Parcel hubs with too little room for a fixed sorting line need small driving robots that each carry one parcel on a belt conveyor and discharge it to either side. A specialist maker will build 1,000 a year and sell them in fleets through dealers, whose technicians must change worn running parts with hand tools.

The robots run indoors on level concrete, in areas closed to people while sorting. They find their way by printed floor codes, drive equally well both ways, turn on the spot, and must notice another robot ahead. Wet parcels drip on them. Staff lean on parked robots, and robots sometimes bump. Anyone beside a robot must be able to stop it by hand.

| Need | Target or limit |
|---|---|
| Payload | 5 kg |
| Parcel base | up to 260 mm along travel, 280 mm across |
| Travel speed | 2 m/s |
| Acceleration, loaded | 2 m/s² |
| Stop from full speed, loaded | within 1 m |
| Discharge speed | at least 0.8 m/s |
| Floor steps and dips | 3 mm |
| Circle swept when turning | at most 530 mm |
| Width across travel | at most 430 mm |
| Height of carrying surface | at most 250 mm |
| Empty mass | at most 18 kg |
| Running time per charge | 8 h |
| Hand leaning anywhere on top | 250 N |
| Sideways knock on the conveyor | 200 N |
| Floor codes | 40 mm square, up to 15 mm off centre |
| Existing dock | two sprung contacts, 42 mm apart, 42.5 mm above the floor; 29.2 V, 8 A; they land within 8 mm of centre |

---

**Turning inside 530 mm**

The swept circle settles the layout. With driven wheels near one end, a 450 mm body would swing its far end through a circle of well over 700 mm. I put the two driven wheels at mid-length, 335 mm apart, and steer by their speed difference. One swivel castor stands at each end, so both directions are alike. A plain 450 x 384 mm rectangle would still sweep 592 mm across its corners, so I trim the plan to a 480 mm circle and blend the corners at R80.

The parcel needs 260 x 280 mm. A belt 292 mm wide, on rollers 318 mm apart, carries it flat and fits across the body.

**Keeping the drive wheels on the floor**

Four rigid supports would let a 3 mm dip lift the driven wheels, so these must be sprung. Separate sprung arms lose: both castors stand on the centreline, so only the springs would hold the body upright. I join the two arms with a cross bar into one rocker, pivoted 140 mm from the axle. Both wheels rise and fall together, and the body doesn't roll on its springs.

Between polyurethane buffers the wheels can drop 4.9 mm and rise 3.8 mm. Two springs of 1.8 mm wire, 5 active coils, 18.2 mm mean diameter, give about 3.5 N/mm each. Pressed from 44 to 24 mm, each pushes about 70 N. Through the 73:140 lever that is 73 N at the tyres, and the drives' own weight brings it to about 100 N. Some 47 N of the empty robot stays on the castors.

I expect 15 kg empty, 20 kg loaded. Accelerating at 2 m/s² takes 40 N, plus about 4 N of rolling drag: 0.88 N m at each 80 mm wheel. A 63 W, 3,000 rpm motor gives 0.2 N m, and a 5:1 planetary stage makes about 0.95 N m of it, with 2.5 N m at the peak. At the mass limit of 18 kg it would need 1.01 N m, a short call on the peak. Speed is no difficulty: 480 rpm gives 2.01 m/s, and the motor could turn the wheel at 600.

Grip is tighter. In one direction the thrust unloads the tyres by 44 x 40/140 = 13 N, so they need a friction of about 44/87 = 0.5. The polyurethane tread should have that on dry concrete.

A gearbox shaft shouldn't carry the wheel. A steel flange runs in two 6902 bearings in the motor bracket, and the keyed 8 mm shaft passes torque only. The bearings are just 7 mm apart, with the wheel 28 mm from the inner one. At 50 N the outer bearing sees 200 N. Someone leaning over one wheel can put about 240 N on it, and then the bearing sees 960 N, against a static rating of about 2.2 kN.

**Throwing the parcel off**

To reach 0.8 m/s within half the belt, 5 kg needs 2 m/s², or 10 N. Sliding over the bed at a friction of 0.3 adds 15 N. A separate 42 mm motor doesn't fit in the 20 mm between belt and roof. It would fit inside the belt loop, but needs a second transmission there. I take a 50 mm motor roller: 0.8 N m gives about 31 N at the belt, and 370 rpm gives 0.97 m/s.

The idler sits opposite in open slots with 12 mm of take-up. Each belt run is tensioned to 220 N, so each tension screw holds 220 N. Crowned roller ends centre the belt, and a rib inside each edge backs them up. A 2 mm aluminium bed carries the upper run.

Two webs of 2.5 mm S355 hold it all. With 250 N on a roller's end, the nearer post takes about 354 N, 17 mm from the web. If 50 mm of the foot shares that, it sees about 115 MPa. A 200 N knock, 45 mm above the foot, gives 48 MPa over its 180 mm.

**One plate between wet and dry**

The castors are 66 mm high, so the 4 mm aluminium base plate lies there. Drives and castors hang below it; battery and boards stand on top. Four turned posts carry the conveyor past the shell, whose roof rests on their shoulders.

The dock's 29.2 V is eight lithium iron phosphate cells at 3.65 V, so the pack is 25.6 V, 8 Ah: 205 Wh. At an estimated average of 22 W that is 9.3 h. Two 24 mm pads meet the dock.

The power board needs air, and wet parcels drip. Two roof openings have drip lips, and below them hangs a tray whose floor falls 3 degrees to a spout that passes the base plate and empties into a drain through the tub. The camera looks down at the middle of the axle. From 64 mm up, the opening in the tub and the gearmotors' ends leave it a view about 73 mm wide with the wheels in a 3 mm dip, and more on a level floor; the codes need 70 when the robot stands square to them. Two ultrasonic sensors look out at each end.

**Making a thousand a year**

Shell and tub are moulded in ABS: bosses, towers and openings come in one shot, where formed sheet would need many added pieces. They ask for 0.6 degrees of draft and for 3 degrees where tool steel shuts on steel in the tub. Sheet brackets, wheel guards and the battery tray are laser-cut and bent. Motor brackets, cross bar and stands are milled, because they locate bearings and pivots. Round pieces are turned. Gearmotors, motor roller, castors, belt, battery and sensors are bought.

**Leads, assembly and service**

Each gearmotor's lead has a level run that gives with the rocker, then passes a rubber gland on the base plate. The motor roller's lead leaves its shaft's end and plugs into a socket in the roof, so the conveyor lifts off after four screws and one plug.

Posts and camera go on the base plate first. The rocker is built on the bench, where a limit post draws each spring together and holds it captive, so nobody fights a spring under the robot. Then come castors, boards, battery, tub, wheels, shell and conveyor. Wheels come off after three screws, and castors leave through the tub's floor. For a new belt, both tension screws are slackened, and the web at end A comes off the lifted conveyor once its tensioner, the shaft nut and two bed screws are out. Hexagon keys and spanners do all this.

**Check against the brief**

- Payload and parcel base: met; the belt is 292 mm wide, with 318 mm flat across.
- Travel speed: met, 2.01 m/s. Acceleration: met on torque; grip to be tested.
- Stopping: to be tested. Relays short the motor windings, and at a friction of 0.5 the robot needs at least 0.84 m. There is no holding brake, so a slope is out of bounds.
- Discharge: met, 0.97 m/s.
- Steps and dips: met, 3.8 mm up and 4.9 down for the wheels; the lowest point of the tub is 9 mm above the floor, and the feet described below end at 6 mm. At a 3 mm step a foot can come 4.3 mm nearer to the upper floor: 3 mm for the step itself, 0.9 mm for a wheel that stands lower than the other, and 0.4 mm for the castors.
- Swept circle 482 mm, width 385 mm, belt height 222 mm: met.
- Mass: estimated 15 kg, to be weighed. Running time: 9.3 h if the 22 W holds, to be tested.
- Leaning hand: met against tipping. A roller's end lies 91 mm outside the diamond of wheels and castors, while 147 N of robot acts about 119 mm inside it, so on these alone about 190 N would tip an empty robot, and less would at the battery's end or when the nearest castor is swung inward. Four steel feet catch it. They screw into the base plate through the tub's outer towers, 190 mm from mid-length and 105 mm off the centreline. The roller's end dips about 7 mm before a foot stands on the floor, with up to about 140 N on it. The hand then acts 47 mm outside the line from wheel to foot and the robot's weight about 148 mm inside it: 12 N m against 22. At the shell's end, a loaded robot's castor sees about 330 N, and 350 N at the mass limit when swung inward. That is too much for a 25 kg castor, or 245 N, so these are rated for 40 kg, or 392 N. The shell's edge and the bed's free ends are to be tested.
- Knock: met for the web's strength at mid-length, with 48 MPa against a yield point of 355; a knock at the web's end is to be tested. Bumps at the robot's ends: not met yet. The range sensors stand 3.5 mm proud of the shell and strike first, so each end needs a bumper that reaches past them.
- Floor codes: met while the robot stands square to them; during a turn, a code's corners can leave the view. At 45 degrees a code needs 87 mm, and a level floor gives about 78. This stays open: the tub's opening and the gap between the gearmotors must widen, unless the buyer, still to be asked, needs no reading in a turn. Dock: met by geometry; the pads sit 42 mm apart and 42.5 mm up, and each reaches 12 mm from its centre, where the contacts land within 8. Noticing another robot in time at 2 m/s: to be tested.
- Stop by hand: to be tested on a moving robot. A latching button at one end and the main switch at the other both stop it, but they are flush, so they are harder to hit than a raised emergency stop. One of those, with a 29 mm head on a yellow gasket, therefore stands on the roof at each end. It is outside the web and 24 mm inside the shell's end, where bumping robots don't strike it; its plug ends 12 mm above that of the flush button. A parcel that falls over the web can still land on it, and so can a leaning hand: either stops the robot until someone releases the head.
- Drips: to be tested; a soft ring between the socket's nut and the roof closes the 1 mm gap round the socket, and the gaskets seal the emergency stops.

Two more points remain. The roller's lead is exposed outside the web, where a parcel or a knock can tear it; a cover isn't in the model yet and must be added before release. And one turn of both tension screws moves the idler 0.8 mm, which changes each run by about 176 N, so the belt must be set in small, even steps.

design.py (build123d, millimetres) builds the pieces and their assembly, and ends with product, the parts list, where each made piece names the folder of its shop programs. Its other words: bodies: what moves as one, the first standing still; joins: how the copies of a body hold; joints: a tree, each at 0 in the pose drawn; stops: copies that meet at the end of a range; couples: gears, screws, belts and cables; rolls: how it runs on the floor; springs: their two ends; cables: drawn only; order: each copy with the way it comes from, and how far; show: about six seconds of the product at work; along: threaded on before the wire is fixed; carries: the load of its use; yearly: how many are made in a year; spec: the ratings, loads, sizes and flows of such a product; drives: what moves each axis; tools: tool points with their payload. Part 1 of 3:

FILE: design.py
"""Parcel sorting robot, 5 kg: two drive wheels on a sprung rocker, two swivel casters and a cross belt.

X is travel (end A, with the charging block, at +X), Y is to the left, Z is up.
"""
import functools
from math import atan2, copysign, cos, degrees, radians, sin, tan

from build123d import *


# ---------------------------------------------------------------- sizes: body
LENGTH, WIDTH, TURNING_D, CORNER_R = 450, 384, 480, 80
DRAFT = 0.6  # walls of shell and tub lean by this
SHELL_TOP, SHOULDER_R, SHELL_WALL = 150, 25, 3
SHELL_UNDER = SHELL_TOP - SHELL_WALL
SKIRT_ARCH, SKIRT_LOW, SKIRT_END = 49, 34.5, 67.5  # heights of the wavy edge
SKIRT_DIP_X, SKIRT_KNEE = (107, 115), (210, 62)
LABEL_L, LABEL_H, LABEL_R, LABEL_DEPTH, LABEL_BEVEL, LABEL_Z = 166, 58, 10, 1, 50, 86.5
LABEL_X = {1: 0, -1: -5}  # by side
OPENING_X, OPENING_Y, OPENING_W, OPENING_L, OPENING_R = (-134, -58), -122, 24, 50, 6
RIB_T, RIB_H, RIB_X, RIB_Y = 1.8, 7, (-100, 0, 100), (-60, 0, 60)
SENSOR_Z, SENSOR_PITCH, SENSOR_THREAD, SENSOR_HOLE, SENSOR_L = 96, 78, 18, 18.5, 28
BEZEL_L, BEZEL_H, BEZEL_T = 120, 42, 1.5
SENSOR_TAIL_D, SENSOR_TAIL_L, SENSOR_PLUG_D, SENSOR_PLUG_L = 8, 6, 10, 30  # M8 connector, IEC 61076-2-104
BUTTON_THREAD, BUTTON_L = 16, 26  # one flush button between the sensors of each end
BUTTON_TAIL_D, BUTTON_TAIL_L, BUTTON_PLUG_D, BUTTON_PLUG_L = 9, 6, 14, 16  # its plug passes the hole and the nut
STOP_X, STOP_HEAD_D, STOP_COLLAR_D, STOP_H = 186, 29, 24, 22  # a raised emergency stop on the roof at each end, between the conveyor's foot and the shoulder
STOP_GASKET_L, STOP_GASKET_W, STOP_GASKET_T = 26, 60, 1
DRIP_LIP = 2  # under the edge of each opening
BAFFLE_AT, BAFFLE_L, BAFFLE_W, BAFFLE_R, BAFFLE_DROP, BAFFLE_PITCH = (sum(OPENING_X) / 2, -118), 120, 80, 6, 8, 48
BAFFLE_WALL, BAFFLE_DEPTH, BAFFLE_FALL, BAFFLE_NOSE, BAFFLE_BOSS_D = 1.5, 12.5, 3, 12, 10  # a tray whose floor falls by 3 degrees to the spout
BAFFLE_Z = SHELL_UNDER - BAFFLE_DROP
DRAIN_AT, DRAIN_D, DRAIN_BORE, SPOUT_D, SPOUT_Z = (-106, -167), 18, 20, 16, 58  # outside the power board, down through base plate and tub

TUB_INSET, TUB_Z, TUB_TOP, TUB_WALL = 5, 19, 72, 2.5
TUB_FLOOR = TUB_Z + TUB_WALL
RECESS_L, RECESS_Y, RECESS_R = 91, 135, 8
TUB_SCREWS = [(sx * x, sy * y) for x, y in ((75, 170), (190, 105)) for sx in (1, -1) for sy in (1, -1)]
TOWER_D, TOWER_BORE, TOWER_WEB, TOWER_DRAFT = 15, 10.6, 3, 1  # the tub hangs under the base plate on hollow towers
TILT_Z, TILT_D, TILT_COLLAR_D, TILT_COLLAR_L, TILT_THREAD_L = 6, 8.6, 10.2, 19, 8  # in the four outer towers, feet take the place of screws
TROUGH_W, TROUGH_Z, TROUGH_R = 52, 9, 5  # the floor dips under the gearmotors, and stays 2 below them at full droop
VIEW_L, VIEW_W, VIEW_R = 72, 66, 6  # the camera's opening in the floor
NOTCH_L, NOTCH_W, NOTCH_AT, NOTCH_Z, RECESS_TOP = 16, 30, (50.5, 139), 23, 65  # the rocker's arms pass through the recesses, which end under the base plate
SHUT_DRAFT = 3  # of the tub's openings, where steel shuts on steel in its mould
BLOCK_W, BLOCK_H, BLOCK_T, BLOCK_R, BLOCK_Z = 78, 42, 6, 4, 42.5
CONTACT_D, CONTACT_T, CONTACT_PITCH, CONTACT_STUD, BLOCK_SCREW_PITCH = 24, 2.5, 42, 16, 21
KNURL_D, KNURL_L, KNURL_SEAT, CONTACT_THREAD_Z = 8, 3.3, 7.9, 4.7

# ---------------------------------------------------------------- sizes: chassis
BASE_Z, BASE_T, BASE_INSET = 66, 4, 9  # casters and drives hang under the base plate; all that is electric and open stands on it
DECK = BASE_Z + BASE_T
THICK, THIN = 2.5, 1.5  # the two steel sheets; each is bent at a radius of its thickness
CLEAR = {2.5: 2.9, 3: 3.4, 4: 4.5, 5: 5.5, 6: 6.6}  # ISO 273
TAP_DRILL = {2.5: 2.05, 3: 2.5, 4: 3.3, 5: 4.2, 6: 5}
SUNK_HEAD = {3: 6.72, 4: 8.96, 5: 11.2}  # ISO 10642
CLINCH_HOLE, STANDOFF_HOLE, DOWEL_D, DOWEL_SEAT, DOWEL_SLIP = 5.4, 4.2, 4, 3.98, 4.02
POST_X, POST_Y, POST_D, POST_SPIGOT, POST_THREAD_L = 168, 81, 18, 12, 15
BATTERY_X, BATTERY_L, BATTERY_W, BATTERY_H = 93, 90, 184, 56
TRAY_W, TRAY_H, TRAY_L = BATTERY_L + 6, 20, 230
STRAP_W, STRAP_SCREWS = 36, [(x, y) for x in (10, -10) for y in (108, -108)]
PAD_T, STRAP_GAP = 8, 5.5  # the foam pad, free and squeezed: about 50 N
MAST_X, MAST_FOOT, MAST_NOSE, MAST_W, MAST_H = -43, -70, 41, 76, 20  # camera bracket
MAST_SCREWS, MAST_DOWELS = [(-59, y) for y in (12, -12)], [(-59, y) for y in (28, -28)]
CAMERA_W, CAMERA_H, CAMERA_PITCH, LIGHT_D = 32, 14, 24, 42
WELL_L, WELL_Y, GUARD_H, GUARD_L, GUARD_W, GUARD_SCREW_X = 76, 152, 17, 110, 32, 49  # each wheel rises through the base plate, under a guard
PORT_X, PORT_Y, PORT_L, PORT_W, GLAND_RIM, GLAND_T, MOTOR_LEAD_D = -42, 105, 26, 14, 6, 2, 6  # a motor's plug passes through the base plate here
RELIEF_L, RELIEF_W, RELIEF_R, RELIEF_DEPTH = 48, 14, 4.5, 1  # room under the base plate for a gearbox's flange at full bump
TRAY_HOLE = 16  # a socket spanner reaches each limit post's nut through the battery tray
CHARGE_NOTCH_W, CHARGE_NOTCH_L = 8, 8  # the charging leads come up through the base plate's edge
JACK_X, JACK_Y, JACK_D, JACK_Z, JACK_PLUG_D, JACK_PLUG_L = -160, 118, 12, 139, 8, 10  # the conveyor's socket, flush with the roof, and its plug
JACK_W, JACK_BACK, JACK_NOSE, JACK_SCREW_PITCH = 28, 15, 12, 14  # its bracket

# ---------------------------------------------------------------- sizes: drive wheels
WHEEL_D, WHEEL_W, WHEEL_OUT, HUB_D, TREAD_R = 80, 25, 180, 60, 8
AXLE_Z = WHEEL_D / 2
DISH_FLOOR_R, DISH_RIM_R, DISH_DEPTH = 19, 26, 6
HUB_PCD, HUB_COUNTERBORE, HUB_SCREW_Z = 23, 9, 14.5
WHEEL_TURNED = {1: 15, -1: 30}  # by side
HUB_RIDGE_R, HUB_SEAT, HUB_HOLLOW_D, PILOT_D, PILOT_DEPTH = 33, 4, 44, 12, 3.5  # 6.5 mm outward frees the wheel, inside the skirt
FLUTES, FLUTE_D, FLUTE_DEPTH = 12, 6, 2  # across the hub's ridge: the tyre fills them and can't turn on it
FLANGE_D, FLANGE_T, FLANGE_BOSS_D, PILOT_L = 32, 7, 18, 2.5
STUB_D, WHEEL_BEARING_D, WHEEL_BEARING_W, WHEEL_BEARING_RINGS = 15, 28, 7, (19.2, 19.8)  # two 6902
CLIP_GROOVE, CLIP_W, CLIP_T = 14.3, 1.1, 1  # DIN 471 size 15
GEAR_FACE, GEAR_D, GEAR_L, GEAR_RATIO = 131, 42, 34, 5
GEAR_PILOT, GEAR_PILOT_L, GEAR_PITCH, GEAR_FLANGE_T, GEAR_CORNER_R = 22, 2, 31, 8, 2  # NEMA 17 face
MOTOR_L, ENCODER_L, AXLE_D, AXLE_L, AXLE_KEY, AXLE_KEY_L = 66, 8, 8, 20, 2, 14

# ---------------------------------------------------------------- sizes: casters and rocker
CASTER_X, CASTER_D, CASTER_W, CASTER_CROWN, CASTER_TRAIL = 169, 40, 22, 1.2, 15
CASTER_SWUNG = {1: 15, -1: -70}  # by end
CASTER_H, CASTER_PLATE, CASTER_PLATE_T, CASTER_PITCH, CASTER_OPENING = BASE_Z, 54, 2, 44, 76
MOUNT_T, MOUNT_PILOT_L, MOUNT_SHOULDER_D, ARM_T, ARM_H, ARM_BLEND_R = 19, 2.5, 25, 13, 24, 5.5  # a motor bracket is one arm of the rocker
MOUNT_H = GEAR_D - 2 * RELIEF_DEPTH
BAR_X, BAR_W, BAR_H, BAR_DOWEL_PITCH, BAR_DOWEL_L, BAR_THREAD_L = 67, 30, 20, 20, 16, 20  # the cross bar that joins the arms
PIVOT_X, PIVOT_D, PIVOT_L, PIVOT_SUNK, PIVOT_PLAY, BUSH_D, BUSH_L, BUSH_FLANGE = 140, 8, 20, 5, 0.15, 10, 12, 1
STAND_L, STAND_T, STAND_LOW, STAND_SCREW_PITCH, STAND_DOWEL_PITCH, STAND_THREAD_L = 40, 16, 10, 28, 12, 14
LIMIT_Y, LIMIT_D, LIMIT_HEAD, LIMIT_STEM, LIMIT_HOLE = 100, 15, 3, 8, 10
STUD_D, STUD_L, STUD_NECK_D, STUD_NECK_L = 6, 26, 4.4, 2  # the post's thread is 8.8 into the cap before the free spring begins to press
LIMIT_KEY, LIMIT_KEY_DEPTH, LIMIT_KEY_DRILL = 4, 4, 4.1  # hexagon socket in its head
DROOP_GAP, BUMP_GAP, BUFFER_T, BUFFER_BORE = 2.8, 2.2, 2, 8.4  # the wheels fall 4.9 and rise 3.8 between the buffers
SPRING_D, SPRING_WIRE, SPRING_L, SPRING_FREE, SPRING_COILS = 20, 1.8, 24, 44, 5  # two of 71 N: the tyres carry 100 N of the robot's weight
CAP_D, CAP_T, CAP_SLEEVE, SPRING_POCKET = 22, 3, 15.5, 21
CAP_PILOT, CAP_PILOT_L, CAP_FLOOR = 10, 3, 9  # its pilot in the base plate; the post's shoulder seats this far below the spring's seat
SPRING_Z = BASE_Z - CAP_T - SPRING_L
ARM_Y = GEAR_FACE + MOUNT_T - ARM_T
STAND_Y = ARM_Y - BUSH_FLANGE - PIVOT_PLAY

# ---------------------------------------------------------------- sizes: conveyor
ROLLER_Y, ROLLER_Z, ROLLER_D, BELT_W, BELT_T = 159, 196, 50, 292, 1
WEB_X, WEB_L, WEB_TOP, WEB_BOTTOM, WEB_R = 150, 344, 215, 156, 12
WEB_OUT = WEB_X + THICK
GUIDE_W, GUIDE_H = 5, 3  # a guide rib inside each edge of the belt runs past the rollers' ends
FOOT_L, FOOT_X, FOOT_WAIST_X, FOOT_EAR_Y, FOOT_WAIST_Y = 180, 178.5, 170, 70, 50
SHAFT_L, SHAFT_D, SHAFT_PITCH, SLEEVE_D = 336, 12, 1.25, 15
TENSION_X, TENSION_Y, TENSION_W, TENSION_L, TENSION_H = 161, -126, 17.5, 16, 36
TENSION_SCREW_PITCH, TENSION_LEAD, TAKE_UP = 22, 0.8, 12
HOLDER_REACH, HOLDER_H, HOLDER_W, HOLDER_TAIL = 17.5, 26, 24, 27
HOLDER_SCREWS, HOLDER_THREAD, SHAFT_FLATS = [(-15, 0), (-22, 0)], 2.5, 10
TUBE_L, TUBE_WALL, CAP_SEAT_D, CROWN, CROWN_L = 276, 2, 46.5, 0.3, 30
END_CAP_L, END_CAP_RIM, END_CAP_DISH, BEARING_X = 17, 2, 4, 123
BEARING_D, BEARING_W = 28, 8  # 6001
BEARING_SEAT_D, BEARING_SEAT_L, CAP_SPIGOT_D = 28.02, 8.3, 46.46  # bonded seats: the bearings find their place without preload
IDLER_SHAFT_D = 14
STATOR_X, STATOR_D, STATOR_L, DRUM_BORE = -40, 38, 80, 45  # inside the bought motor roller
LEAD_D, LEAD_WAY, LEAD_OUT = 4.5, 5, 165.5  # its lead leaves the shaft's end sideways, inside the holder
BED_T, BED_W, BED_L, BED_LIP, BED_LIP_ANGLE, BED_SIDE_L, BED_SIDE_H = 2, 280, 240, 10, 20, 228, 35
BED_TOP, BED_SCREW_Y, SPACER_D = ROLLER_Z + ROLLER_D / 2 - 0.2, (26, -92), 12

# ---------------------------------------------------------------- sizes: boards
BOARD_T, BOARD_R, BOARD_LIFT = 1.6, 3, 8
BOARD_SIZE = {"driver": (104, 58), "power": (100, 120), "controller": (84, 84)}
BOARD_HOLES = {"driver": (96, 50), "power": (90, 86), "controller": (66, 62)}
PLUG_SIZE = {"XT60": (15.5, 8, 22), "VH2": (7.9, 8.5, 16), "MF12": (21.6, 7.4, 17.6), "MF14": (24.6, 7.4, 17.6), "PH4": (9.9, 4.5, 8), "PH5": (11.9, 4.5, 8), "PH14": (29.9, 4.5, 8)}
POWER_PINS = {"XT60": (7.2, 4.5), "VH2": (3.96, 1.7)}  # pitch, hole
SOCKETS = {  # kind, x, y, angle
    "driver": {"J1": ("VH2", 45, 15, 90), "J2": ("MF12", 45, -5, 90), "J3": ("PH5", -47.5, 0, 90)},
    "power": {"J1": ("XT60", 42, 26, 270), "J2": ("MF14", -20, 43, 0), "J3": ("PH14", 20, 43, 0), "J4": ("VH2", 1, -2, 90),
              "J5": ("VH2", -8, -26, 90), "J6": ("VH2", -20, -26, 90), "J7": ("VH2", -32, -26, 90)},
    "controller": {"J1": ("PH14", -12, -36, 0), "J2": ("PH5", 20, 36, 0), "J3": ("PH5", 20, -36, 0), "J4": ("PH5", -37, 14, 90), "J5": ("PH4", -20, 36, 0)},
}
RADIO_AT = (0, 6)
BOARDS = {  # kind, x, y, height of the underside, angle
    "left": ("driver", 14, 95, DECK + BOARD_LIFT, 270),
    "right": ("driver", 14, -95, DECK + BOARD_LIFT, 90),
    "roller": ("driver", -100, 95, DECK + BOARD_LIFT, 270),
    "power": ("power", -107, -95, DECK + BOARD_LIFT, 0),
    "controller": ("controller", 0, 0, DECK + MAST_H + 10, 0),
}

UP = (Align.CENTER, Align.CENTER, Align.MIN)
DOWN = (Align.CENTER, Align.CENTER, Align.MAX)
BOTH = (1, -1)


# ---------------------------------------------------------------- helpers
def facing(origin, z_dir, x_dir=None):
    return Location(Plane(origin, x_dir=x_dir, z_dir=z_dir))


def lean(rise):
    return rise * tan(radians(DRAFT))


def grid(pitch_x, pitch_y):
    return [(sx * pitch_x / 2, sy * pitch_y / 2) for sx in BOTH for sy in BOTH]


def polar(diameter, count, start=0):
    return [(diameter / 2 * cos(a), diameter / 2 * sin(a)) for a in (radians(start + 360 * k / count) for k in range(count))]


def near(vertices, *points):
    return [vertices.sort_by_distance((x, y, 0))[0] for x, y in points]


def turned(*profile):
    """A body of revolution about Z through (radius, z) corners."""
    with BuildPart() as body:
        with BuildSketch(Plane.XZ):
            with BuildLine():
                Polyline(*profile, close=True)
            make_face()
        revolve(axis=Axis.Z)
    return body.part


def folded(thickness, *corners):
    """The section of a bent strip along the corners of its middle line."""
    points = [Vector(*corner) for corner in corners]
    ways = [(b - a).normalized() for a, b in zip(points, points[1:])]
    lefts = [Vector(-way.Y, way.X) for way in ways]
    mitres = [lefts[0], *((a + b) / (1 + a.dot(b)) for a, b in zip(lefts, lefts[1:])), lefts[-1]]
    turns = [a.cross(b).Z for a, b in zip(ways, ways[1:])]
    faces = {side: [p + m * (side * thickness / 2) for p, m in zip(points, mitres)] for side in BOTH}
    with BuildSketch() as section:
        with BuildLine():
            Polyline(*faces[1], *reversed(faces[-1]), close=True)
        make_face()
        for side, face in faces.items():
            for corner, turn in zip(face[1:], turns):
                fillet(section.vertices().sort_by_distance(corner)[0], thickness * (1 if turn * side > 0 else 2))
    return section.sketch


def plan(inset, recess=None):
    """The body's outline: the turning circle cut by four flats. recess."""
    with BuildSketch() as outline:
        Circle(TURNING_D / 2 - inset)
        Rectangle(LENGTH - 2 * inset, WIDTH - 2 * inset, mode=Mode.INTERSECT)
        fillet([v for v in outline.vertices() if min(abs(v.X), abs(v.Y)) > 1], CORNER_R - inset)
        if recess is not None:
            x, y = RECESS_L / 2 + recess, RECESS_Y - recess
            with Locations((0, y + 50), (0, -y - 50)):
                Rectangle(2 * x, 100, mode=Mode.SUBTRACT)
            fillet(near(outline.vertices(), *grid(2 * x, WIDTH - 2 * inset)), RECESS_R - recess)
            fillet(near(outline.vertices(), *grid(2 * x, 2 * y)), 1.5 + recess)
    return outline.sketch


def board_place(name):
    _, x, y, z, angle = BOARDS[name]
    return Pos(x, y, z) * Rot(0, 0, angle)


def board_screws(*names):
    holes = [(board_place(name) * Pos(x, y)).position for name in names for x, y in grid(*BOARD_HOLES[BOARDS[name][0]])]
    return [(round(hole.X, 2), round(hole.Y, 2)) for hole in holes]


def shell_end(end):
    """On the shell's end wall between the sensors, Z outward."""
    return Rot(0, 0, 90 - 90 * end) * Pos(LENGTH / 2 - lean(SENSOR_Z - SKIRT_END), 0, SENSOR_Z) * Rot(0, -DRAFT, 0) * Location(Plane.YZ)


def shell_side(side):
    """On the shell's side wall in the middle of the label field, Z outward."""
    return Pos(LABEL_X[side], 0, 0) * Rot(0, 0, 90 * side) * Pos(WIDTH / 2 - lean(LABEL_Z - SKIRT_END), 0, LABEL_Z) * Rot(0, -DRAFT, 0) * Location(Plane.YZ)


TUB_END = Pos(LENGTH / 2 - TUB_INSET, 0, BLOCK_Z) * Rot(0, DRAFT, 0) * Location(Plane.YZ)
CONTACTS = [(side * CONTACT_PITCH / 2, 0) for side in BOTH]
BLOCK_SCREWS = [(0, side * BLOCK_SCREW_PITCH / 2) for side in BOTH]
SENSORS = [(side * SENSOR_PITCH / 2, 0) for side in BOTH]
POSTS = grid(2 * POST_X, 2 * POST_Y)
CASTER_HOLES = grid(CASTER_PITCH, CASTER_PITCH)
BEZEL_HOLES = [*SENSORS, (0, 0)]
OPENINGS = [(x, OPENING_Y) for x in OPENING_X]
BAFFLE_HOLES = [(0, side * BAFFLE_PITCH / 2) for side in BOTH]
BAFFLE_SCREWS = [(BAFFLE_AT[0] + x, BAFFLE_AT[1] + y) for x, y in BAFFLE_HOLES]
CASTER_SCREWS = [(end * CASTER_X + x, y) for end in BOTH for x, y in CASTER_HOLES]
GEAR_SCREWS = grid(GEAR_PITCH, GEAR_PITCH)
LIMITS = [(BAR_X, side * LIMIT_Y) for side in BOTH]
STAND_SCREWS, STAND_DOWELS = ([(PIVOT_X + x, y) for x, y in sorted(grid(pitch, 2 * STAND_Y - STAND_T), key=lambda hole: -hole[1])] for pitch in (STAND_SCREW_PITCH, STAND_DOWEL_PITCH))
GUARD_Y = WELL_Y + 2 + GUARD_W / 2
GUARD_SCREWS = grid(2 * GUARD_SCREW_X, 2 * GUARD_Y)
RELIEFS = [(0, side * (GEAR_FACE - GEAR_FLANGE_T / 2)) for side in BOTH]
PORTS = [(PORT_X, side * PORT_Y) for side in BOTH]
JACK_HOLES = [(side * JACK_SCREW_PITCH / 2, 0) for side in BOTH]
FRAME_SCREWS = [*MAST_SCREWS, *[(JACK_X + x, JACK_Y + y) for x, y in JACK_HOLES]]
BASE_STANDOFFS = board_screws("left", "right", "roller", "power")


# ---------------------------------------------------------------- shell
@functools.cache
def shell_skin(inset):
    """The shell as a solid (inset 0) or the room inside it, before the skirt is shaped."""
    with BuildPart() as skin:
        extrude(Pos(0, 0, TUB_Z) * plan(inset - lean(SKIRT_END - TUB_Z)), SHELL_TOP - inset - TUB_Z, dir=(0, 0, 1), taper=DRAFT)
        fillet(skin.edges().group_by(Axis.Z)[-1], SHOULDER_R - inset)
    return skin.part


@functools.cache
def below_skirt():
    """All that lies under the wavy edge."""
    (x0, x1), (knee_x, knee_z) = SKIRT_DIP_X, SKIRT_KNEE
    with BuildPart() as below:
        with BuildSketch(Plane.XZ):
            with BuildLine():
                ThreePointArc((-x0, SKIRT_LOW), (0, SKIRT_ARCH), (x0, SKIRT_LOW))
                for end in BOTH:
                    Line((end * x0, SKIRT_LOW), (end * x1, SKIRT_LOW))
                    TangentArc((end * x1, SKIRT_LOW), (end * knee_x, knee_z), tangent=(end, 0))
                    Polyline((end * knee_x, knee_z), (end * (LENGTH - knee_x), 2 * SKIRT_END - knee_z), (end * LENGTH, 2 * SKIRT_END - knee_z), (end * LENGTH, -SHELL_TOP))
                Line((-LENGTH, -SHELL_TOP), (LENGTH, -SHELL_TOP))
            make_face()
        extrude(amount=WIDTH, both=True)
    return below.part


@functools.cache
def shell_ribs():
    """Ribs under the roof, the drip lips of its openings and the two bosses of the vent baffle."""
    with BuildPart() as ribs:
        root = Plane.XY.offset(SHELL_UNDER + 1)
        for spots, size in (([(0, y) for y in RIB_Y], (280, RIB_T)), ([(x, 0) for x in RIB_X], (RIB_T, 160))):
            with BuildSketch(root):
                with Locations(*spots):
                    Rectangle(*size)
            extrude(amount=RIB_H + 1, dir=(0, 0, -1), taper=1)
        with BuildSketch(root):
            with Locations(*OPENINGS):
                RectangleRounded(OPENING_W + 2 * RIB_T, OPENING_L + 2 * RIB_T, OPENING_R + RIB_T)
        extrude(amount=DRIP_LIP + 1, dir=(0, 0, -1), taper=1)
        with Locations(*[(x, y, BAFFLE_Z) for x, y in BAFFLE_SCREWS]):
            Cone(3.2, 3.35, BAFFLE_DROP + 1, align=UP)
    return ribs.part


def shell_boss_holes():
    with BuildPart() as holes:
        with Locations(*[(x, y, BAFFLE_Z) for x, y in BAFFLE_SCREWS]):
            Cone(1.2, 1.12, BAFFLE_DROP + 0.8, align=UP)
    return holes.part


def shell_roof_holes():
    with BuildPart() as holes:
        with BuildSketch(Plane.XY.offset(SHELL_TOP)):
            with Locations(*OPENINGS):
                RectangleRounded(OPENING_W, OPENING_L, OPENING_R)
        extrude(amount=SHELL_WALL + DRIP_LIP, dir=(0, 0, -1), taper=1)
        with BuildSketch(Plane.XY.offset(SHELL_UNDER)):
            with Locations(*POSTS):
                Circle(POST_SPIGOT / 2 + 0.4)
            with Locations((JACK_X, JACK_Y)):
                Circle(JACK_D / 2 + 1)
            with Locations((STOP_X, 0), (-STOP_X, 0)):
                Circle(BUTTON_THREAD / 2 + 0.15)
        extrude(amount=SHELL_WALL)
    return holes.part


def label_field(side):
    with BuildPart() as field:
        with BuildSketch(Plane(shell_side(side))):
            RectangleRounded(LABEL_L, LABEL_H, LABEL_R)
        extrude(amount=-LABEL_DEPTH, taper=LABEL_BEVEL)
    return field.part


def sensor_holes(end):
    with BuildPart() as holes:
        with BuildSketch(Plane(shell_end(end))):
            with Locations(*SENSORS):
                Circle(SENSOR_HOLE / 2)
            Circle(BUTTON_THREAD / 2 + 0.15)
        extrude(amount=-SHELL_WALL)
    return holes.part


def make_shell():
    with BuildPart() as shell:
        add(shell_skin(0))
        add(shell_skin(SHELL_WALL), mode=Mode.SUBTRACT)
        add(below_skirt(), mode=Mode.SUBTRACT)
        add(shell_ribs())
        add(shell_boss_holes(), mode=Mode.SUBTRACT)
        add(shell_roof_holes(), mode=Mode.SUBTRACT)
        for side in BOTH:
            add(label_field(side), mode=Mode.SUBTRACT)
            add(sensor_holes(side), mode=Mode.SUBTRACT)
    return shell.part


def make_sensor_plate():
    with BuildPart() as plate:
        with BuildSketch():
            SlotOverall(BEZEL_L, BEZEL_H)
            with Locations(*BEZEL_HOLES):
                Circle(SENSOR_HOLE / 2, mode=Mode.SUBTRACT)
        extrude(amount=BEZEL_T)
    return plate.part


SPOUT_AT, SPOUT_L = (DRAIN_AT[0] - BAFFLE_AT[0], DRAIN_AT[1] - BAFFLE_AT[1]), BAFFLE_Z - SPOUT_Z


def tower(diameter, bottom, top):
    return turned((0, bottom), (diameter / 2, bottom), (diameter / 2 - (top - bottom) * tan(radians(TOWER_DRAFT)), top), (0, top))


def baffle_body(inset):
    """The tray with its spout as a solid (inset 0) or the room inside it. Z = 0 is its rim."""
    x, y, nose_x, nose_y = BAFFLE_L / 2, BAFFLE_W / 2, SPOUT_AT[0], SPOUT_AT[1] - BAFFLE_NOSE
    floor, mouth = inset - BAFFLE_DEPTH, SPOUT_D / 2 - inset
    tip = mouth - (SPOUT_L + floor) * tan(radians(TOWER_DRAFT))
    with BuildPart() as body:
        with BuildSketch() as rim:
            Polygon((x, y), (-x, y), (-x, -y), (nose_x - SPOUT_D / 2, nose_y), (nose_x + SPOUT_D / 2, nose_y), (x, -y), align=None)
            fillet(rim.vertices(), BAFFLE_R)
            if inset:
                offset(amount=-inset)
        extrude(amount=SPOUT_L, dir=(0, 0, -1), taper=TOWER_DRAFT)
        with Locations(SPOUT_AT):
            add(turned((0, 0), (mouth + BAFFLE_L, 0), (mouth + BAFFLE_L, floor + BAFFLE_L * tan(radians(BAFFLE_FALL))), (mouth, floor), (tip, -SPOUT_L), (0, -SPOUT_L)), mode=Mode.INTERSECT)
        with Locations(*BAFFLE_HOLES):  # hollow bosses rise to the rim, so the screws' holes stay dry
            add(tower(BAFFLE_BOSS_D - 2 * (BAFFLE_WALL - inset), -BAFFLE_DEPTH, inset - BAFFLE_WALL), mode=Mode.SUBTRACT)
            if not inset:
                Hole(CLEAR[3] / 2)
    return body.part


def make_vent_baffle():
    """Hangs under the two openings above the power board. Warm air gets out over its rim."""
    with BuildPart() as baffle:
        add(baffle_body(0))
        add(baffle_body(BAFFLE_WALL), mode=Mode.SUBTRACT)
    return baffle.part


# ---------------------------------------------------------------- tub
def motor_trough(inset, length, draft):
    """Runs across the floor under both gearmotors."""
    depth = TUB_TOP - TROUGH_Z - inset
    with BuildPart() as trough:
        with BuildSketch(Plane.XY.offset(TUB_TOP)):
            Rectangle(TROUGH_W - 2 * inset + 2 * depth * tan(radians(draft)), length)
        extrude(amount=-depth, taper=draft)
        fillet(trough.edges().filter_by(Axis.Y).group_by(Axis.Z)[0], TROUGH_R - inset)
    return trough.part


@functools.cache
def tub_skin():
    inset = TUB_INSET - lean(TUB_TOP - BLOCK_Z)
    with BuildPart() as skin:
        extrude(Pos(0, 0, TUB_TOP) * plan(inset, 0), TUB_TOP - TUB_Z, dir=(0, 0, -1), taper=DRAFT)
        fillet(skin.edges().group_by(Axis.Z)[0], 2)
        add(motor_trough(0, 2 * RECESS_Y, DRAFT))
    return skin.part


@functools.cache
def tub_room():
    """The room inside, with the openings into the wheel recesses: for the gearmotors, the rocker's arms and the base plate."""
    inset = TUB_INSET - lean(TUB_TOP - BLOCK_Z) + TUB_WALL
    with BuildPart() as room:
        extrude(Pos(0, 0, TUB_TOP) * plan(inset, TUB_WALL), TUB_TOP - TUB_FLOOR, dir=(0, 0, -1), taper=DRAFT)
        fillet(room.edges().group_by(Axis.Z)[0], 0.8)
        add(motor_trough(TUB_WALL, 2 * RECESS_Y + 8, SHUT_DRAFT))
        for length, width, (x, y), bottom in ((NOTCH_L, NOTCH_W, NOTCH_AT, NOTCH_Z), (GUARD_L + 8, 70, (0, RECESS_Y + 25), RECESS_TOP)):
            with BuildSketch(Plane.XY.offset(TUB_TOP)):
                with Locations((x, y), (x, -y)):
                    Rectangle(length, width)
            extrude(amount=bottom - TUB_TOP, taper=SHUT_DRAFT)
        with Locations(*TUB_SCREWS):
            add(tower(TOWER_D, TUB_FLOOR, BASE_Z), mode=Mode.SUBTRACT)
        with Locations(DRAIN_AT):
            add(tower(DRAIN_BORE + TOWER_D - TOWER_BORE, TUB_FLOOR, BASE_Z), mode=Mode.SUBTRACT)
    return room.part


@functools.cache
def tub_floor_holes():
    with BuildPart() as holes:
        with Locations((CASTER_X, 0, TUB_Z), (-CASTER_X, 0, TUB_Z)):
            Cylinder(CASTER_OPENING / 2, TUB_WALL, align=UP)
        with BuildSketch(Plane.XY.offset(TUB_FLOOR)):
            RectangleRounded(VIEW_L, VIEW_W, VIEW_R)
        extrude(amount=TROUGH_Z - TUB_FLOOR, taper=-SHUT_DRAFT)
        with Locations(*TUB_SCREWS):
            add(tower(TOWER_BORE, TUB_Z, BASE_Z - TOWER_WEB))
            with Locations((0, 0, BASE_Z)):
                Cylinder(CLEAR[4] / 2, TOWER_WEB, align=DOWN)
        with Locations(DRAIN_AT):
            add(tower(DRAIN_BORE, TUB_Z, BASE_Z))
    return holes.part


def tub_end_holes():
    with BuildPart() as holes:
        with BuildSketch(Plane(TUB_END)):
            with Locations(*CONTACTS):
                Circle(CLEAR[5] / 2)
            with Locations(*BLOCK_SCREWS):
                Circle(CLEAR[4] / 2)
        extrude(amount=-TUB_WALL)
    return holes.part


def make_tub():
    with BuildPart() as tub:
        add(tub_skin())
        add(tub_room(), mode=Mode.SUBTRACT)
        add(tub_floor_holes(), mode=Mode.SUBTRACT)
        add(tub_end_holes(), mode=Mode.SUBTRACT)
    return tub.part


TILT_SEAT = BASE_Z - TOWER_WEB - TILT_Z


def make_tilt_foot():
    """Holds the tub as a screw does, and catches a robot that tips. Z = 0 is its lower end; the collar leans on the tower's bore."""
    r, collar, stud = TILT_D / 2, TILT_COLLAR_D / 2, 4 / 2
    with BuildPart() as foot:
        add(turned((0, 0), (collar - 1.5, 0), (collar, 1.5), (collar, TILT_COLLAR_L), (r, TILT_COLLAR_L + 0.8), (r, TILT_SEAT), (stud, TILT_SEAT),
                   (stud, TILT_SEAT + TILT_THREAD_L - 0.5), (stud - 0.5, TILT_SEAT + TILT_THREAD_L), (0, TILT_SEAT + TILT_THREAD_L)))
        Cylinder(LIMIT_KEY_DRILL / 2, LIMIT_KEY_DEPTH + 1, align=UP, mode=Mode.SUBTRACT)
        with BuildSketch():
            RegularPolygon(LIMIT_KEY / 2, 6, major_radius=False)
        extrude(amount=LIMIT_KEY_DEPTH, mode=Mode.SUBTRACT)
    return foot.part


def make_charging_block():
    with BuildPart() as block:
        with BuildSketch():
            RectangleRounded(BLOCK_W, BLOCK_H, BLOCK_R)
        extrude(amount=BLOCK_T)
        with Locations(*[(x, y, BLOCK_T) for x, y in CONTACTS]):
            CounterBoreHole(KNURL_SEAT / 2, CONTACT_D / 2 + 0.2, CONTACT_T)
        with Locations(*[(x, y, BLOCK_T) for x, y in BLOCK_SCREWS]):
            CounterSinkHole(CLEAR[4] / 2, SUNK_HEAD[4] / 2, counter_sink_angle=90)
    return block.part


def make_charging_contact():
    """A pad with a knurled neck, which keeps it from turning, and an M5 stud."""
    r, neck = CONTACT_D / 2, KNURL_D / 2
    return turned((0, -CONTACT_T), (r - 0.5, -CONTACT_T), (r, 0.5 - CONTACT_T), (r, 0), (neck, 0), (neck, KNURL_L - 0.4), (neck - 0.4, KNURL_L), (2.5, KNURL_L),
                  (2.5, CONTACT_STUD - 0.6), (1.9, CONTACT_STUD), (0, CONTACT_STUD))


# ---------------------------------------------------------------- chassis
def base_outline():
    """The base plate with its openings: wheels, camera, motor leads, charging leads and drain."""
    with BuildSketch() as outline:
        add(plan(BASE_INSET))
        with Locations(*[(0, side * WIDTH / 2) for side in BOTH]):
            RectangleRounded(WELL_L, WIDTH - 2 * WELL_Y, 3, mode=Mode.SUBTRACT)
        with Locations(*PORTS):
            RectangleRounded(PORT_W, PORT_L, 3, mode=Mode.SUBTRACT)
        with Locations(*[(LENGTH / 2 - BASE_INSET, y) for y, _ in CONTACTS]):
            RectangleRounded(2 * CHARGE_NOTCH_L, CHARGE_NOTCH_W, 3, mode=Mode.SUBTRACT)
        Circle(LIGHT_D / 2 + 0.5, mode=Mode.SUBTRACT)
        with Locations(DRAIN_AT):
            Circle(DRAIN_D / 2, mode=Mode.SUBTRACT)
    return outline.sketch


BASE_SUNK = {5: (5.8, POSTS), 4: (CLEAR[4], FRAME_SCREWS)}  # from below; screw: hole, places
BASE_TAPPED = [*TUB_SCREWS, *GUARD_SCREWS, *[(BATTERY_X + x, y) for x, y in STRAP_SCREWS]]
BASE_DOWELS = [*STAND_DOWELS, *MAST_DOWELS]


def make_base_plate():
    with BuildPart() as plate:
        extrude(base_outline(), BASE_T, dir=(0, 0, 1))
        for screw, (hole, spots) in BASE_SUNK.items():
            with Locations(*[facing((x, y, 0), (0, 0, -1)) for x, y in spots]):
                CounterSinkHole(hole / 2, SUNK_HEAD[screw] / 2, counter_sink_angle=90)
        with Locations(*[facing((x, y, 0), (0, 0, -1)) for x, y in LIMITS]):
            CounterSinkHole(CAP_PILOT / 2, CAP_PILOT / 2 + 0.5, counter_sink_angle=90)
        with BuildSketch():
            with Locations(*RELIEFS):
                RectangleRounded(RELIEF_L, RELIEF_W, RELIEF_R)
        extrude(amount=RELIEF_DEPTH, mode=Mode.SUBTRACT)
        for diameter, spots in ((4, BASE_TAPPED), (DOWEL_SEAT, BASE_DOWELS), (STANDOFF_HOLE, BASE_STANDOFFS), (CLINCH_HOLE, CASTER_SCREWS), (CLEAR[5], STAND_SCREWS)):
            with Locations(*spots):
                Hole(diameter / 2)
    return plate.part


POST_L = SHELL_TOP - DECK


def make_deck_post():
    """The shell lies on the shoulder; the spigot passes it and carries the conveyor's foot."""
    r, spigot, shoulder = POST_D / 2, POST_SPIGOT / 2, POST_L - SHELL_WALL
    with BuildPart() as post:
        add(turned((0, 0), (r - 0.5, 0), (r, 0.5), (r, shoulder), (spigot, shoulder), (spigot, POST_L - 0.8), (spigot - 0.8, POST_L), (0, POST_L)))
        for end, thread in ((facing((0, 0, 0), (0, 0, -1)), 5), (Pos(0, 0, POST_L), 4)):
            with Locations(end):
                Hole(thread / 2, POST_THREAD_L)
                Hole(TAP_DRILL[thread] / 2, POST_THREAD_L + 3)
    return post.part


def make_battery_tray():
    x = (TRAY_W - THIN) / 2
    with BuildPart() as tray:
        extrude(Plane.XZ * folded(THIN, (-x, TRAY_H), (-x, THIN / 2), (x, THIN / 2), (x, TRAY_H)), TRAY_L / 2, both=True)
        fillet(tray.edges().filter_by(Axis.X).group_by(Axis.Z)[-1], 5)
        with Locations(*STRAP_SCREWS):
            Hole(CLEAR[4] / 2)
        with Locations(*[(x - BATTERY_X, y) for x, y in LIMITS]):
            Hole(TRAY_HOLE / 2)
    return tray.part


STRAP_SPAN, STRAP_H = BATTERY_W + 2, BATTERY_H + STRAP_GAP


def hat(thickness, span, height, width):
    """A hat section that stands on z = 0, span wide and height high inside."""
    y, low, high = (span + thickness) / 2, thickness / 2, height + thickness / 2
    return folded(thickness, (-width / 2, low), (-y, low), (-y, high), (y, high), (y, low), (width / 2, low))


def make_battery_strap():
    with BuildPart() as strap:
        extrude(Plane.YZ * hat(THIN, STRAP_SPAN, STRAP_H, TRAY_L), STRAP_W / 2, both=True)
        fillet(strap.edges().filter_by(Axis.Z).filter_by(lambda e: abs(e.center().Y) > TRAY_L / 2 - 1), 3)
        with Locations(*STRAP_SCREWS):
            Hole(CLEAR[4] / 2)
    return strap.part


MAST_STANDOFFS = board_screws("controller")


def make_camera_bracket():
    """Holds the camera over the middle of the axle, with its light in the base plate's opening, and the controller above it."""
    top = MAST_H + THICK / 2
    with BuildPart() as bracket:
        extrude(Plane.XZ * folded(THICK, (MAST_FOOT, THICK / 2), (MAST_X - THICK / 2, THICK / 2), (MAST_X - THICK / 2, top), (MAST_NOSE, top)), MAST_W / 2, both=True)
        fillet(bracket.edges().filter_by(Axis.Z).filter_by(lambda e: abs(e.center().X - MAST_X) > 20), 3)
        for diameter, spots in ((CLINCH_HOLE, MAST_SCREWS), (DOWEL_D + 0.2, MAST_DOWELS), (STANDOFF_HOLE, MAST_STANDOFFS), (CLEAR[3], grid(CAMERA_PITCH, CAMERA_PITCH))):
            with Locations(*spots):
                Hole(diameter / 2)
    return bracket.part


def make_socket_bracket():
    """Holds the conveyor's socket under its hole in the roof. Origin on the base plate, under the socket."""
    top = JACK_Z - DECK + THICK / 2
    with BuildPart() as bracket:
        extrude(Plane.YZ * folded(THICK, (JACK_NOSE, THICK / 2), (-JACK_BACK, THICK / 2), (-JACK_BACK, top), (JACK_NOSE, top)), JACK_W / 2, both=True)
        fillet(bracket.edges().filter_by(Axis.Z).group_by(Axis.Y)[-1], 3)
        with BuildSketch(Plane.XY.offset(top)):
            add(keyed_section(JACK_D + 0.2))
        extrude(amount=THICK, both=True, mode=Mode.SUBTRACT)
        with Locations(*[(x, y, THICK) for x, y in JACK_HOLES]):
            Hole(CLINCH_HOLE / 2, THICK)
    return bracket.part


def keyed_section(diameter):
    """Of a connector, with the flat that keeps it from turning."""
    with BuildSketch() as section:
        Circle(diameter / 2)
        with Locations((0, diameter / 2 - 0.7)):
            Rectangle(diameter, 2, align=(Align.CENTER, Align.MIN), mode=Mode.SUBTRACT)
    return section.sketch


def make_wheel_guard():
    """Keeps what the tyre throws off the boards. Open toward +Y, where the shell closes it."""
    roof, back = GUARD_H + THIN / 2, -GUARD_W / 2 - 2 - THIN / 2
    with BuildPart() as guard:
        extrude(Plane.XZ * hat(THIN, WELL_L + 2, GUARD_H, GUARD_L), GUARD_W / 2, both=True)
        fillet(guard.edges().filter_by(Axis.Z).filter_by(lambda e: abs(e.center().X) > GUARD_L / 2 - 1), 3)
        extrude(Plane.YZ * folded(THIN, (back, 0.5), (back, roof), (0, roof)), WELL_L / 2 - 2, both=True)
        with Locations((GUARD_SCREW_X, 0), (-GUARD_SCREW_X, 0)):
            Hole(CLEAR[4] / 2)
    return guard.part


# ---------------------------------------------------------------- rocker
BAR_DOWELS = [(side * BAR_DOWEL_PITCH / 2, 0) for side in BOTH]
SEAT_Y = MOUNT_T - 2 * WHEEL_BEARING_W


def mount_outline():
    """The motor bracket seen along the axle."""
    with BuildSketch() as outline:
        RectangleRounded(GEAR_D, MOUNT_H, GEAR_CORNER_R)
        SlotCenterPoint((PIVOT_X / 2, 0), (0, 0), ARM_H)
        fillet(near(outline.vertices(), (GEAR_D / 2, ARM_H / 2), (GEAR_D / 2, -ARM_H / 2)), ARM_BLEND_R)
    return outline.sketch


def make_motor_bracket():
    """Carries the gearmotor and the wheel's bearings. Origin on the axle, at the gearbox's face; Y points out to the wheel."""
    pilot, shoulder, seat = GEAR_PILOT / 2, MOUNT_SHOULDER_D / 2, WHEEL_BEARING_D / 2
    with BuildPart() as bracket:
        extrude(Plane.XZ.offset(-MOUNT_T) * mount_outline(), ARM_T, dir=(0, -1, 0))
        with BuildSketch(Plane.XZ):
            RectangleRounded(GEAR_D, MOUNT_H, GEAR_CORNER_R)
        extrude(amount=ARM_T - MOUNT_T)
        with Locations(facing((0, 0, 0), (0, 1, 0), (1, 0, 0))):
            add(turned((0, 0), (pilot + 0.3, 0), (pilot, 0.3), (pilot, MOUNT_PILOT_L), (shoulder, MOUNT_PILOT_L), (shoulder, SEAT_Y), (seat, SEAT_Y), (seat, MOUNT_T - 0.5),
                       (seat + 0.5, MOUNT_T), (0, MOUNT_T)), mode=Mode.SUBTRACT)
        with Locations(Plane.XZ.offset(ARM_T - MOUNT_T)):
            for diameter, spots in ((CLEAR[3], GEAR_SCREWS), (CLEAR[6], [(BAR_X, 0)]), (DOWEL_SLIP, [(BAR_X + x, z) for x, z in BAR_DOWELS])):
                with Locations(*spots):
                    Hole(diameter / 2)
            with Locations((PIVOT_X, 0)):
                CounterSinkHole(BUSH_D / 2, BUSH_D / 2 + 0.3, counter_sink_angle=90)
    return bracket.part


def make_bearing_cover():
    """Holds the outer rings against the bracket's shoulder."""
    with BuildPart() as cover:
        with BuildSketch():
            RectangleRounded(GEAR_D, MOUNT_H, GEAR_CORNER_R)
            Circle(MOUNT_SHOULDER_D / 2, mode=Mode.SUBTRACT)
            with Locations(*GEAR_SCREWS):
                Circle(CLEAR[3] / 2, mode=Mode.SUBTRACT)
        extrude(amount=THIN)
    return cover.part


POCKET_DEPTH = AXLE_Z + BAR_H / 2 - SPRING_Z


def make_rocker():
    """The cross bar: it makes both wheels rise and fall as one, so the body doesn't roll. The springs stand in its pockets."""
    with BuildPart() as bar:
        Box(BAR_W, 2 * ARM_Y, BAR_H)
        with Locations(*[(0, y, BAR_H / 2) for _, y in LIMITS]):
            CounterBoreHole(LIMIT_HOLE / 2, SPRING_POCKET / 2, POCKET_DEPTH)
        with Locations(*[facing((0, side * ARM_Y, 0), (0, side, 0), (1, 0, 0)) for side in BOTH]):
            Hole(6 / 2, BAR_THREAD_L)
            Hole(TAP_DRILL[6] / 2, BAR_THREAD_L + 3)
            with Locations(*BAR_DOWELS):
                Hole(DOWEL_SEAT / 2, BAR_DOWEL_L / 2 + 2)
    return bar.part


STAND_H, STAND_DOWEL_DEPTH = BASE_Z - AXLE_Z, 8


def make_rocker_stand():
    """Hangs under the base plate. Origin on the pivot, in the face that looks at the arm."""
    with BuildPart() as stand:
        with Locations((0, -STAND_T / 2, STAND_H)):
            Box(STAND_L, STAND_T, STAND_H + STAND_LOW, align=DOWN)
            for pitch, diameter, depth in ((STAND_SCREW_PITCH, 5, STAND_THREAD_L), (STAND_SCREW_PITCH, TAP_DRILL[5], STAND_THREAD_L + 3), (STAND_DOWEL_PITCH, DOWEL_SLIP, STAND_DOWEL_DEPTH)):
                with GridLocations(pitch, 0, 2, 1):
                    Hole(diameter / 2, depth)
        with Locations(facing((0, 0, 0), (0, 1, 0))):
            Hole(6 / 2)
            CounterSinkHole(PIVOT_D / 2, PIVOT_D / 2 + 0.3, PIVOT_SUNK, 90)
    return stand.part


LIMIT_Z = AXLE_Z - BAR_H / 2 - DROOP_GAP - BUFFER_T - LIMIT_HEAD
LIMIT_SHOULDER = BASE_Z - CAP_T - CAP_FLOOR - LIMIT_Z
LIMIT_L = LIMIT_SHOULDER + STUD_L
ROCKER_DROOP, ROCKER_BUMP = (round(degrees(atan2(gap, PIVOT_X - BAR_X + LIMIT_D / 2)), 2) for gap in (DROOP_GAP, BUMP_GAP))


def make_limit_post():
    """A shoulder bolt through the cross bar; its head carries the lower buffer. Screwed into the cap, it draws the spring together; its end passes the base plate and takes a nut."""
    r, stem, stud, neck = LIMIT_D / 2, LIMIT_STEM / 2 - 0.05, STUD_D / 2, STUD_NECK_D / 2
    with BuildPart() as post:
        add(turned((0, 0), (r - 0.5, 0), (r, 0.5), (r, LIMIT_HEAD), (stem, LIMIT_HEAD), (stem, LIMIT_SHOULDER - 0.3), (stem - 0.3, LIMIT_SHOULDER), (neck, LIMIT_SHOULDER),
                   (neck, LIMIT_SHOULDER + STUD_NECK_L), (stud, LIMIT_SHOULDER + STUD_NECK_L), (stud, LIMIT_L - 0.8), (stud - 0.8, LIMIT_L), (0, LIMIT_L)))
        Cylinder(LIMIT_KEY_DRILL / 2, LIMIT_KEY_DEPTH + 1, align=UP, mode=Mode.SUBTRACT)
        with BuildSketch():
            RegularPolygon(LIMIT_KEY / 2, 6, major_radius=False)
        extrude(amount=LIMIT_KEY_DEPTH, mode=Mode.SUBTRACT)
    return post.part


CAP_L, CAP_TOP = SPRING_L - BUMP_GAP - BUFFER_T, -CAP_T - CAP_PILOT_L


def make_spring_cap():
    """Seats and guides the spring; the sleeve's end backs the upper buffer, and the pilot stands in the base plate."""
    bore, sleeve, pilot = LIMIT_STEM / 2 + 0.1, CAP_SLEEVE / 2, CAP_PILOT / 2 - 0.05
    return turned((STUD_D / 2, CAP_TOP), (pilot - 0.5, CAP_TOP), (pilot, CAP_TOP + 0.5), (pilot, -CAP_T), (CAP_D / 2 - 0.5, -CAP_T), (CAP_D / 2, 0.5 - CAP_T), (CAP_D / 2, 0),
                  (sleeve, 0), (sleeve, CAP_L - 0.3), (sleeve - 0.3, CAP_L), (bore, CAP_L), (bore, CAP_FLOOR), (STUD_D / 2, CAP_FLOOR))


def make_rocker_spring():
    return make_ring(SPRING_D - 2 * SPRING_WIRE, SPRING_D, SPRING_L)


# ---------------------------------------------------------------- drive wheels
HUB_SCREWS = polar(HUB_PCD, 3, 60)
FLANGE_Z = GEAR_PILOT_L + 0.5  # from the gearbox's face
FLANGE_SEAT = WHEEL_OUT - WHEEL_W + HUB_SEAT - GEAR_FACE - FLANGE_Z
FLANGE_L, STUB_L, CLIP_Z = FLANGE_SEAT + PILOT_L, MOUNT_T - FLANGE_Z, SEAT_Y - FLANGE_Z
KEYWAY_TO = AXLE_D / 2 + 1.1  # DIN 6885


def make_wheel_flange():
    """Its stub runs in the bracket's bearings."""
    bore, stub, groove, boss, disc, pilot = AXLE_D / 2, STUB_D / 2, CLIP_GROOVE / 2, FLANGE_BOSS_D / 2, FLANGE_D / 2, PILOT_D / 2 - 0.015
    with BuildPart() as flange:
        add(turned((bore + 0.3, 0), (stub - 0.3, 0), (stub, 0.3), (stub, CLIP_Z - CLIP_W), (groove, CLIP_Z - CLIP_W), (groove, CLIP_Z), (stub, CLIP_Z), (stub, STUB_L), (boss, STUB_L),
                   (boss, FLANGE_SEAT - FLANGE_T), (disc, FLANGE_SEAT - FLANGE_T), (disc, FLANGE_SEAT - 0.5), (disc - 0.5, FLANGE_SEAT),
                   (pilot, FLANGE_SEAT), (pilot, FLANGE_L - 0.3), (pilot - 0.3, FLANGE_L), (bore, FLANGE_L), (bore, 0.3)))
        Box(KEYWAY_TO, AXLE_KEY, FLANGE_L, align=(Align.MIN, Align.CENTER, Align.MIN), mode=Mode.SUBTRACT)
        with Locations(*HUB_SCREWS):
            Hole(4 / 2)
    return flange.part


DISH_Z = WHEEL_W - DISH_DEPTH
HUB_RIM = [(HUB_D / 2, 0), (HUB_D / 2, 3), (HUB_RIDGE_R, 6), (HUB_RIDGE_R, WHEEL_W - 6), (HUB_D / 2, WHEEL_W - 3), (HUB_D / 2, WHEEL_W)]  # the ridge holds the tyre sideways
FLUTE_R = HUB_RIDGE_R - FLUTE_DEPTH + FLUTE_D / 2

def hub_flutes():
    """Twelve flutes pass the peak torque of 2.5 N m at 0.25 MPa.."""
    with BuildPart() as flutes:
        with PolarLocations(FLUTE_R, FLUTES):
            Cylinder(FLUTE_D / 2, WHEEL_W, align=UP)
        add(turned((0, 0), *HUB_RIM, (0, WHEEL_W)), mode=Mode.INTERSECT)
    return flutes.part


def hub_section():
    pilot, hollow = PILOT_D / 2, HUB_HOLLOW_D / 2
    with BuildSketch() as section:
        with BuildLine():
            Polyline((0, HUB_SEAT + PILOT_DEPTH), (pilot, HUB_SEAT + PILOT_DEPTH), (pilot, HUB_SEAT + 0.5), (pilot + 0.5, HUB_SEAT), (hollow, HUB_SEAT), (hollow + 2, 0),
                     *HUB_RIM, (DISH_RIM_R, WHEEL_W), (DISH_FLOOR_R + 2, DISH_Z), (0, DISH_Z), close=True)
        make_face()
        fillet(near(section.vertices(), (DISH_FLOOR_R + 2, DISH_Z)), 4)
        fillet(near(section.vertices(), (DISH_RIM_R, WHEEL_W), (hollow, HUB_SEAT)), 2)
    return section.sketch


def make_wheel_hub():
    with BuildPart() as hub:
        revolve(Plane.XZ * hub_section(), Axis.Z)
        add(hub_flutes(), mode=Mode.SUBTRACT)
        with Locations(*[(x, y, DISH_Z) for x, y in HUB_SCREWS]):
            CounterBoreHole(CLEAR[4] / 2, HUB_COUNTERBORE / 2, DISH_Z - HUB_SCREW_Z)
    return hub.part


def make_tyre():
    r = WHEEL_D / 2
    with BuildPart() as tyre:
        with BuildSketch(Plane.XZ) as section:
            with BuildLine():
                Polyline((r - 0.8, 0.5), (HUB_D / 2, 0.5), *HUB_RIM[1:-1], (HUB_D / 2, WHEEL_W - 0.5), (r - 0.8, WHEEL_W - 0.5))
                ThreePointArc((r - 0.8, 0.5), (r, WHEEL_W / 2), (r - 0.8, WHEEL_W - 0.5))
            make_face()
            fillet(near(section.vertices(), (r, 0), (r, WHEEL_W)), TREAD_R)
        revolve(axis=Axis.Z)
        add(hub_flutes())
    return tyre.part


# The bought gearmotor. Z = 0 is its mounting face, Z points to the wheel and the lead leaves along -Y.
AXLE_KEY_Z, AXLE_PLAY = AXLE_L - 1.5 - AXLE_KEY_L / 2, 0.04
MOTOR_END, OUTLET_Z, OUTLET_R = -GEAR_L - MOTOR_L, -86, 25


def make_gearbox_housing():
    pilot = GEAR_PILOT / 2 - 0.015
    with BuildPart() as housing:
        with BuildSketch():
            RectangleRounded(GEAR_D, GEAR_D, GEAR_CORNER_R)
        extrude(amount=-GEAR_FLANGE_T)
        add(turned((0, GEAR_PILOT_L), (pilot - 0.3, GEAR_PILOT_L), (pilot, GEAR_PILOT_L - 0.3), (pilot, -1), (GEAR_D / 2 - 0.5, -1), (GEAR_D / 2 - 0.5, -GEAR_L), (0, -GEAR_L)))
        add(turned((0, GEAR_PILOT_L), (5.3, GEAR_PILOT_L), (5.3, 1), (9.5, 1), (9.5, -4), (8, -4), (8, -7), (9.5, -7), (9.5, -12), (8, -12), (8, -13), (16, -13), (16, 4 - GEAR_L),
                   (6, 4 - GEAR_L), (6, -GEAR_L), (0, -GEAR_L)), mode=Mode.SUBTRACT)
        with Locations(*GEAR_SCREWS):
            Hole(3 / 2, GEAR_FLANGE_T - 1)
    return housing.part


def make_planet_carrier():
    r = (AXLE_D - AXLE_PLAY) / 2
    with BuildPart() as carrier:
        add(turned((0, -18), (14, -18), (14, -13.2), (5, -13.2), (5, GEAR_PILOT_L), (r, GEAR_PILOT_L), (r, AXLE_L - 0.4), (r - 0.4, AXLE_L), (0, AXLE_L)))
        with Locations(*[(x, y, -18) for x, y in polar(20, 3)]):
            Cylinder(2, 1, align=DOWN)
            with Locations((0, 0, -1)):
                Cylinder(5.8, 9, align=DOWN)
        with BuildSketch(Plane.YZ.offset(AXLE_D / 2 - 1.2)):
            with Locations((0, AXLE_KEY_Z)):
                SlotOverall(AXLE_KEY_L, AXLE_KEY, rotation=90)
        extrude(amount=AXLE_KEY, mode=Mode.SUBTRACT)
    return carrier.part


def make_sun_gear():
    return turned((2.5, -19), (4, -19), (4, -32), (2.5, -32))


def make_motor_stator():
    front, back = -GEAR_L, MOTOR_END
    with BuildPart() as stator:
        add(turned((3, front), (GEAR_D / 2 - 0.5, front), (GEAR_D / 2, front - 0.5), (GEAR_D / 2, back + 1), (GEAR_D / 2 - 1, back), (3, back), (3, back + 1), (8, back + 1), (8, back + 6),
                   (18, back + 6), (18, back + 12), (11.4, back + 12), (11.4, front - 12), (18, front - 12), (18, front - 6), (8, front - 6), (8, front - 1), (3, front - 1)))
        with Locations(facing((0, -19, OUTLET_Z), (0, -1, 0))):
            Cylinder(5, OUTLET_R - 19, align=UP)
    return stator.part


def make_motor_rotor():
    front, back = -GEAR_L - 12, MOTOR_END + 12
    return turned((0, -20), (2.5, -20), (2.5, front), (11, front), (11, back), (2.5, back), (2.5, MOTOR_END - 5), (0, MOTOR_END - 5))


def make_encoder():
    return turned((3, 0), (13, 0), (13, -ENCODER_L), (0, -ENCODER_L), (0, 2 - ENCODER_L), (11, 2 - ENCODER_L), (11, -1.5), (3, -1.5))


def make_encoder_disc():
    return turned((2.5, -2), (4.5, -2), (4.5, -4), (10, -4), (10, -5), (2.5, -5))


# ---------------------------------------------------------------- the bought swivel caster; Z = 0 is the floor, the wheel trails toward +X
FORK_IN, FORK_OUT, FORK_TOP = 13.5, 16, CASTER_H - 7
CASTER_AXLE_D, CASTER_BEARING_D, CASTER_BEARING_W, CASTER_SPACER_D = 6, 15, 5, 8  # its wheel runs on two 696-2RS
CASTER_HUB = CASTER_W / 2 - 1.5
CASTER_SEAT = CASTER_HUB - CASTER_BEARING_W


def make_caster_plate():
    with BuildPart() as plate:
        with BuildSketch(Plane.XY.offset(CASTER_H)):
            RectangleRounded(CASTER_PLATE, CASTER_PLATE, 5)
            with Locations(*CASTER_HOLES):
                Circle(CLEAR[4] / 2, mode=Mode.SUBTRACT)
        extrude(amount=-CASTER_PLATE_T)
        under = CASTER_H - CASTER_PLATE_T
        add(turned((0, under), (15, under), (15, FORK_TOP + 0.05), (4, FORK_TOP + 0.05), (4, FORK_TOP - 2.55), (7, FORK_TOP - 2.55), (7, FORK_TOP - 4.5), (0, FORK_TOP - 4.5)))
    return plate.part


def make_caster_fork():
    axle, pin, spacer = (CASTER_TRAIL, CASTER_D / 2), CASTER_AXLE_D / 2, CASTER_SPACER_D / 2
    guard = [(pin, CASTER_HUB + 0.05), (spacer, CASTER_HUB + 0.05), (spacer, CASTER_HUB + 0.5), (6, CASTER_HUB + 0.5), (6, FORK_IN), (pin, FORK_IN)]
    with BuildPart() as fork:
        with BuildSketch(Plane.XZ):
            with BuildLine():
                Polyline((axle[0] - 8, axle[1] - 6), (-12, CASTER_D + 1), (-12, FORK_TOP), (14, FORK_TOP), (axle[0] + 9.6, axle[1] + 2.8))
                ThreePointArc((axle[0] + 9.6, axle[1] + 2.8), (axle[0], axle[1] - 10), (axle[0] - 8, axle[1] - 6))
            make_face()
        extrude(amount=FORK_OUT, both=True)
        with Locations((0, 0, FORK_TOP - 2.5)):
            Box(80, 2 * FORK_IN, FORK_TOP, align=DOWN, mode=Mode.SUBTRACT)
            Hole(4.05)
        with Locations(facing((axle[0], 0, axle[1]), (0, -1, 0))):
            add(turned((0, -FORK_OUT - 4), (5, -FORK_OUT - 4), (6, -FORK_OUT - 3), (6, -FORK_OUT), (pin, -FORK_OUT), (pin, FORK_OUT + 8), (0, FORK_OUT + 8)))
            Cylinder(spacer, 2 * CASTER_SEAT - 0.1)  # a spacer between the inner rings and a thread guard outside each
            for side in BOTH:
                add(turned(*[(r, side * z) for r, z in guard]))
        with BuildSketch(Plane.XZ.offset(FORK_OUT)):
            with Locations(axle):
                RegularPolygon(5, 6, major_radius=False)
        extrude(amount=5)
    return fork.part
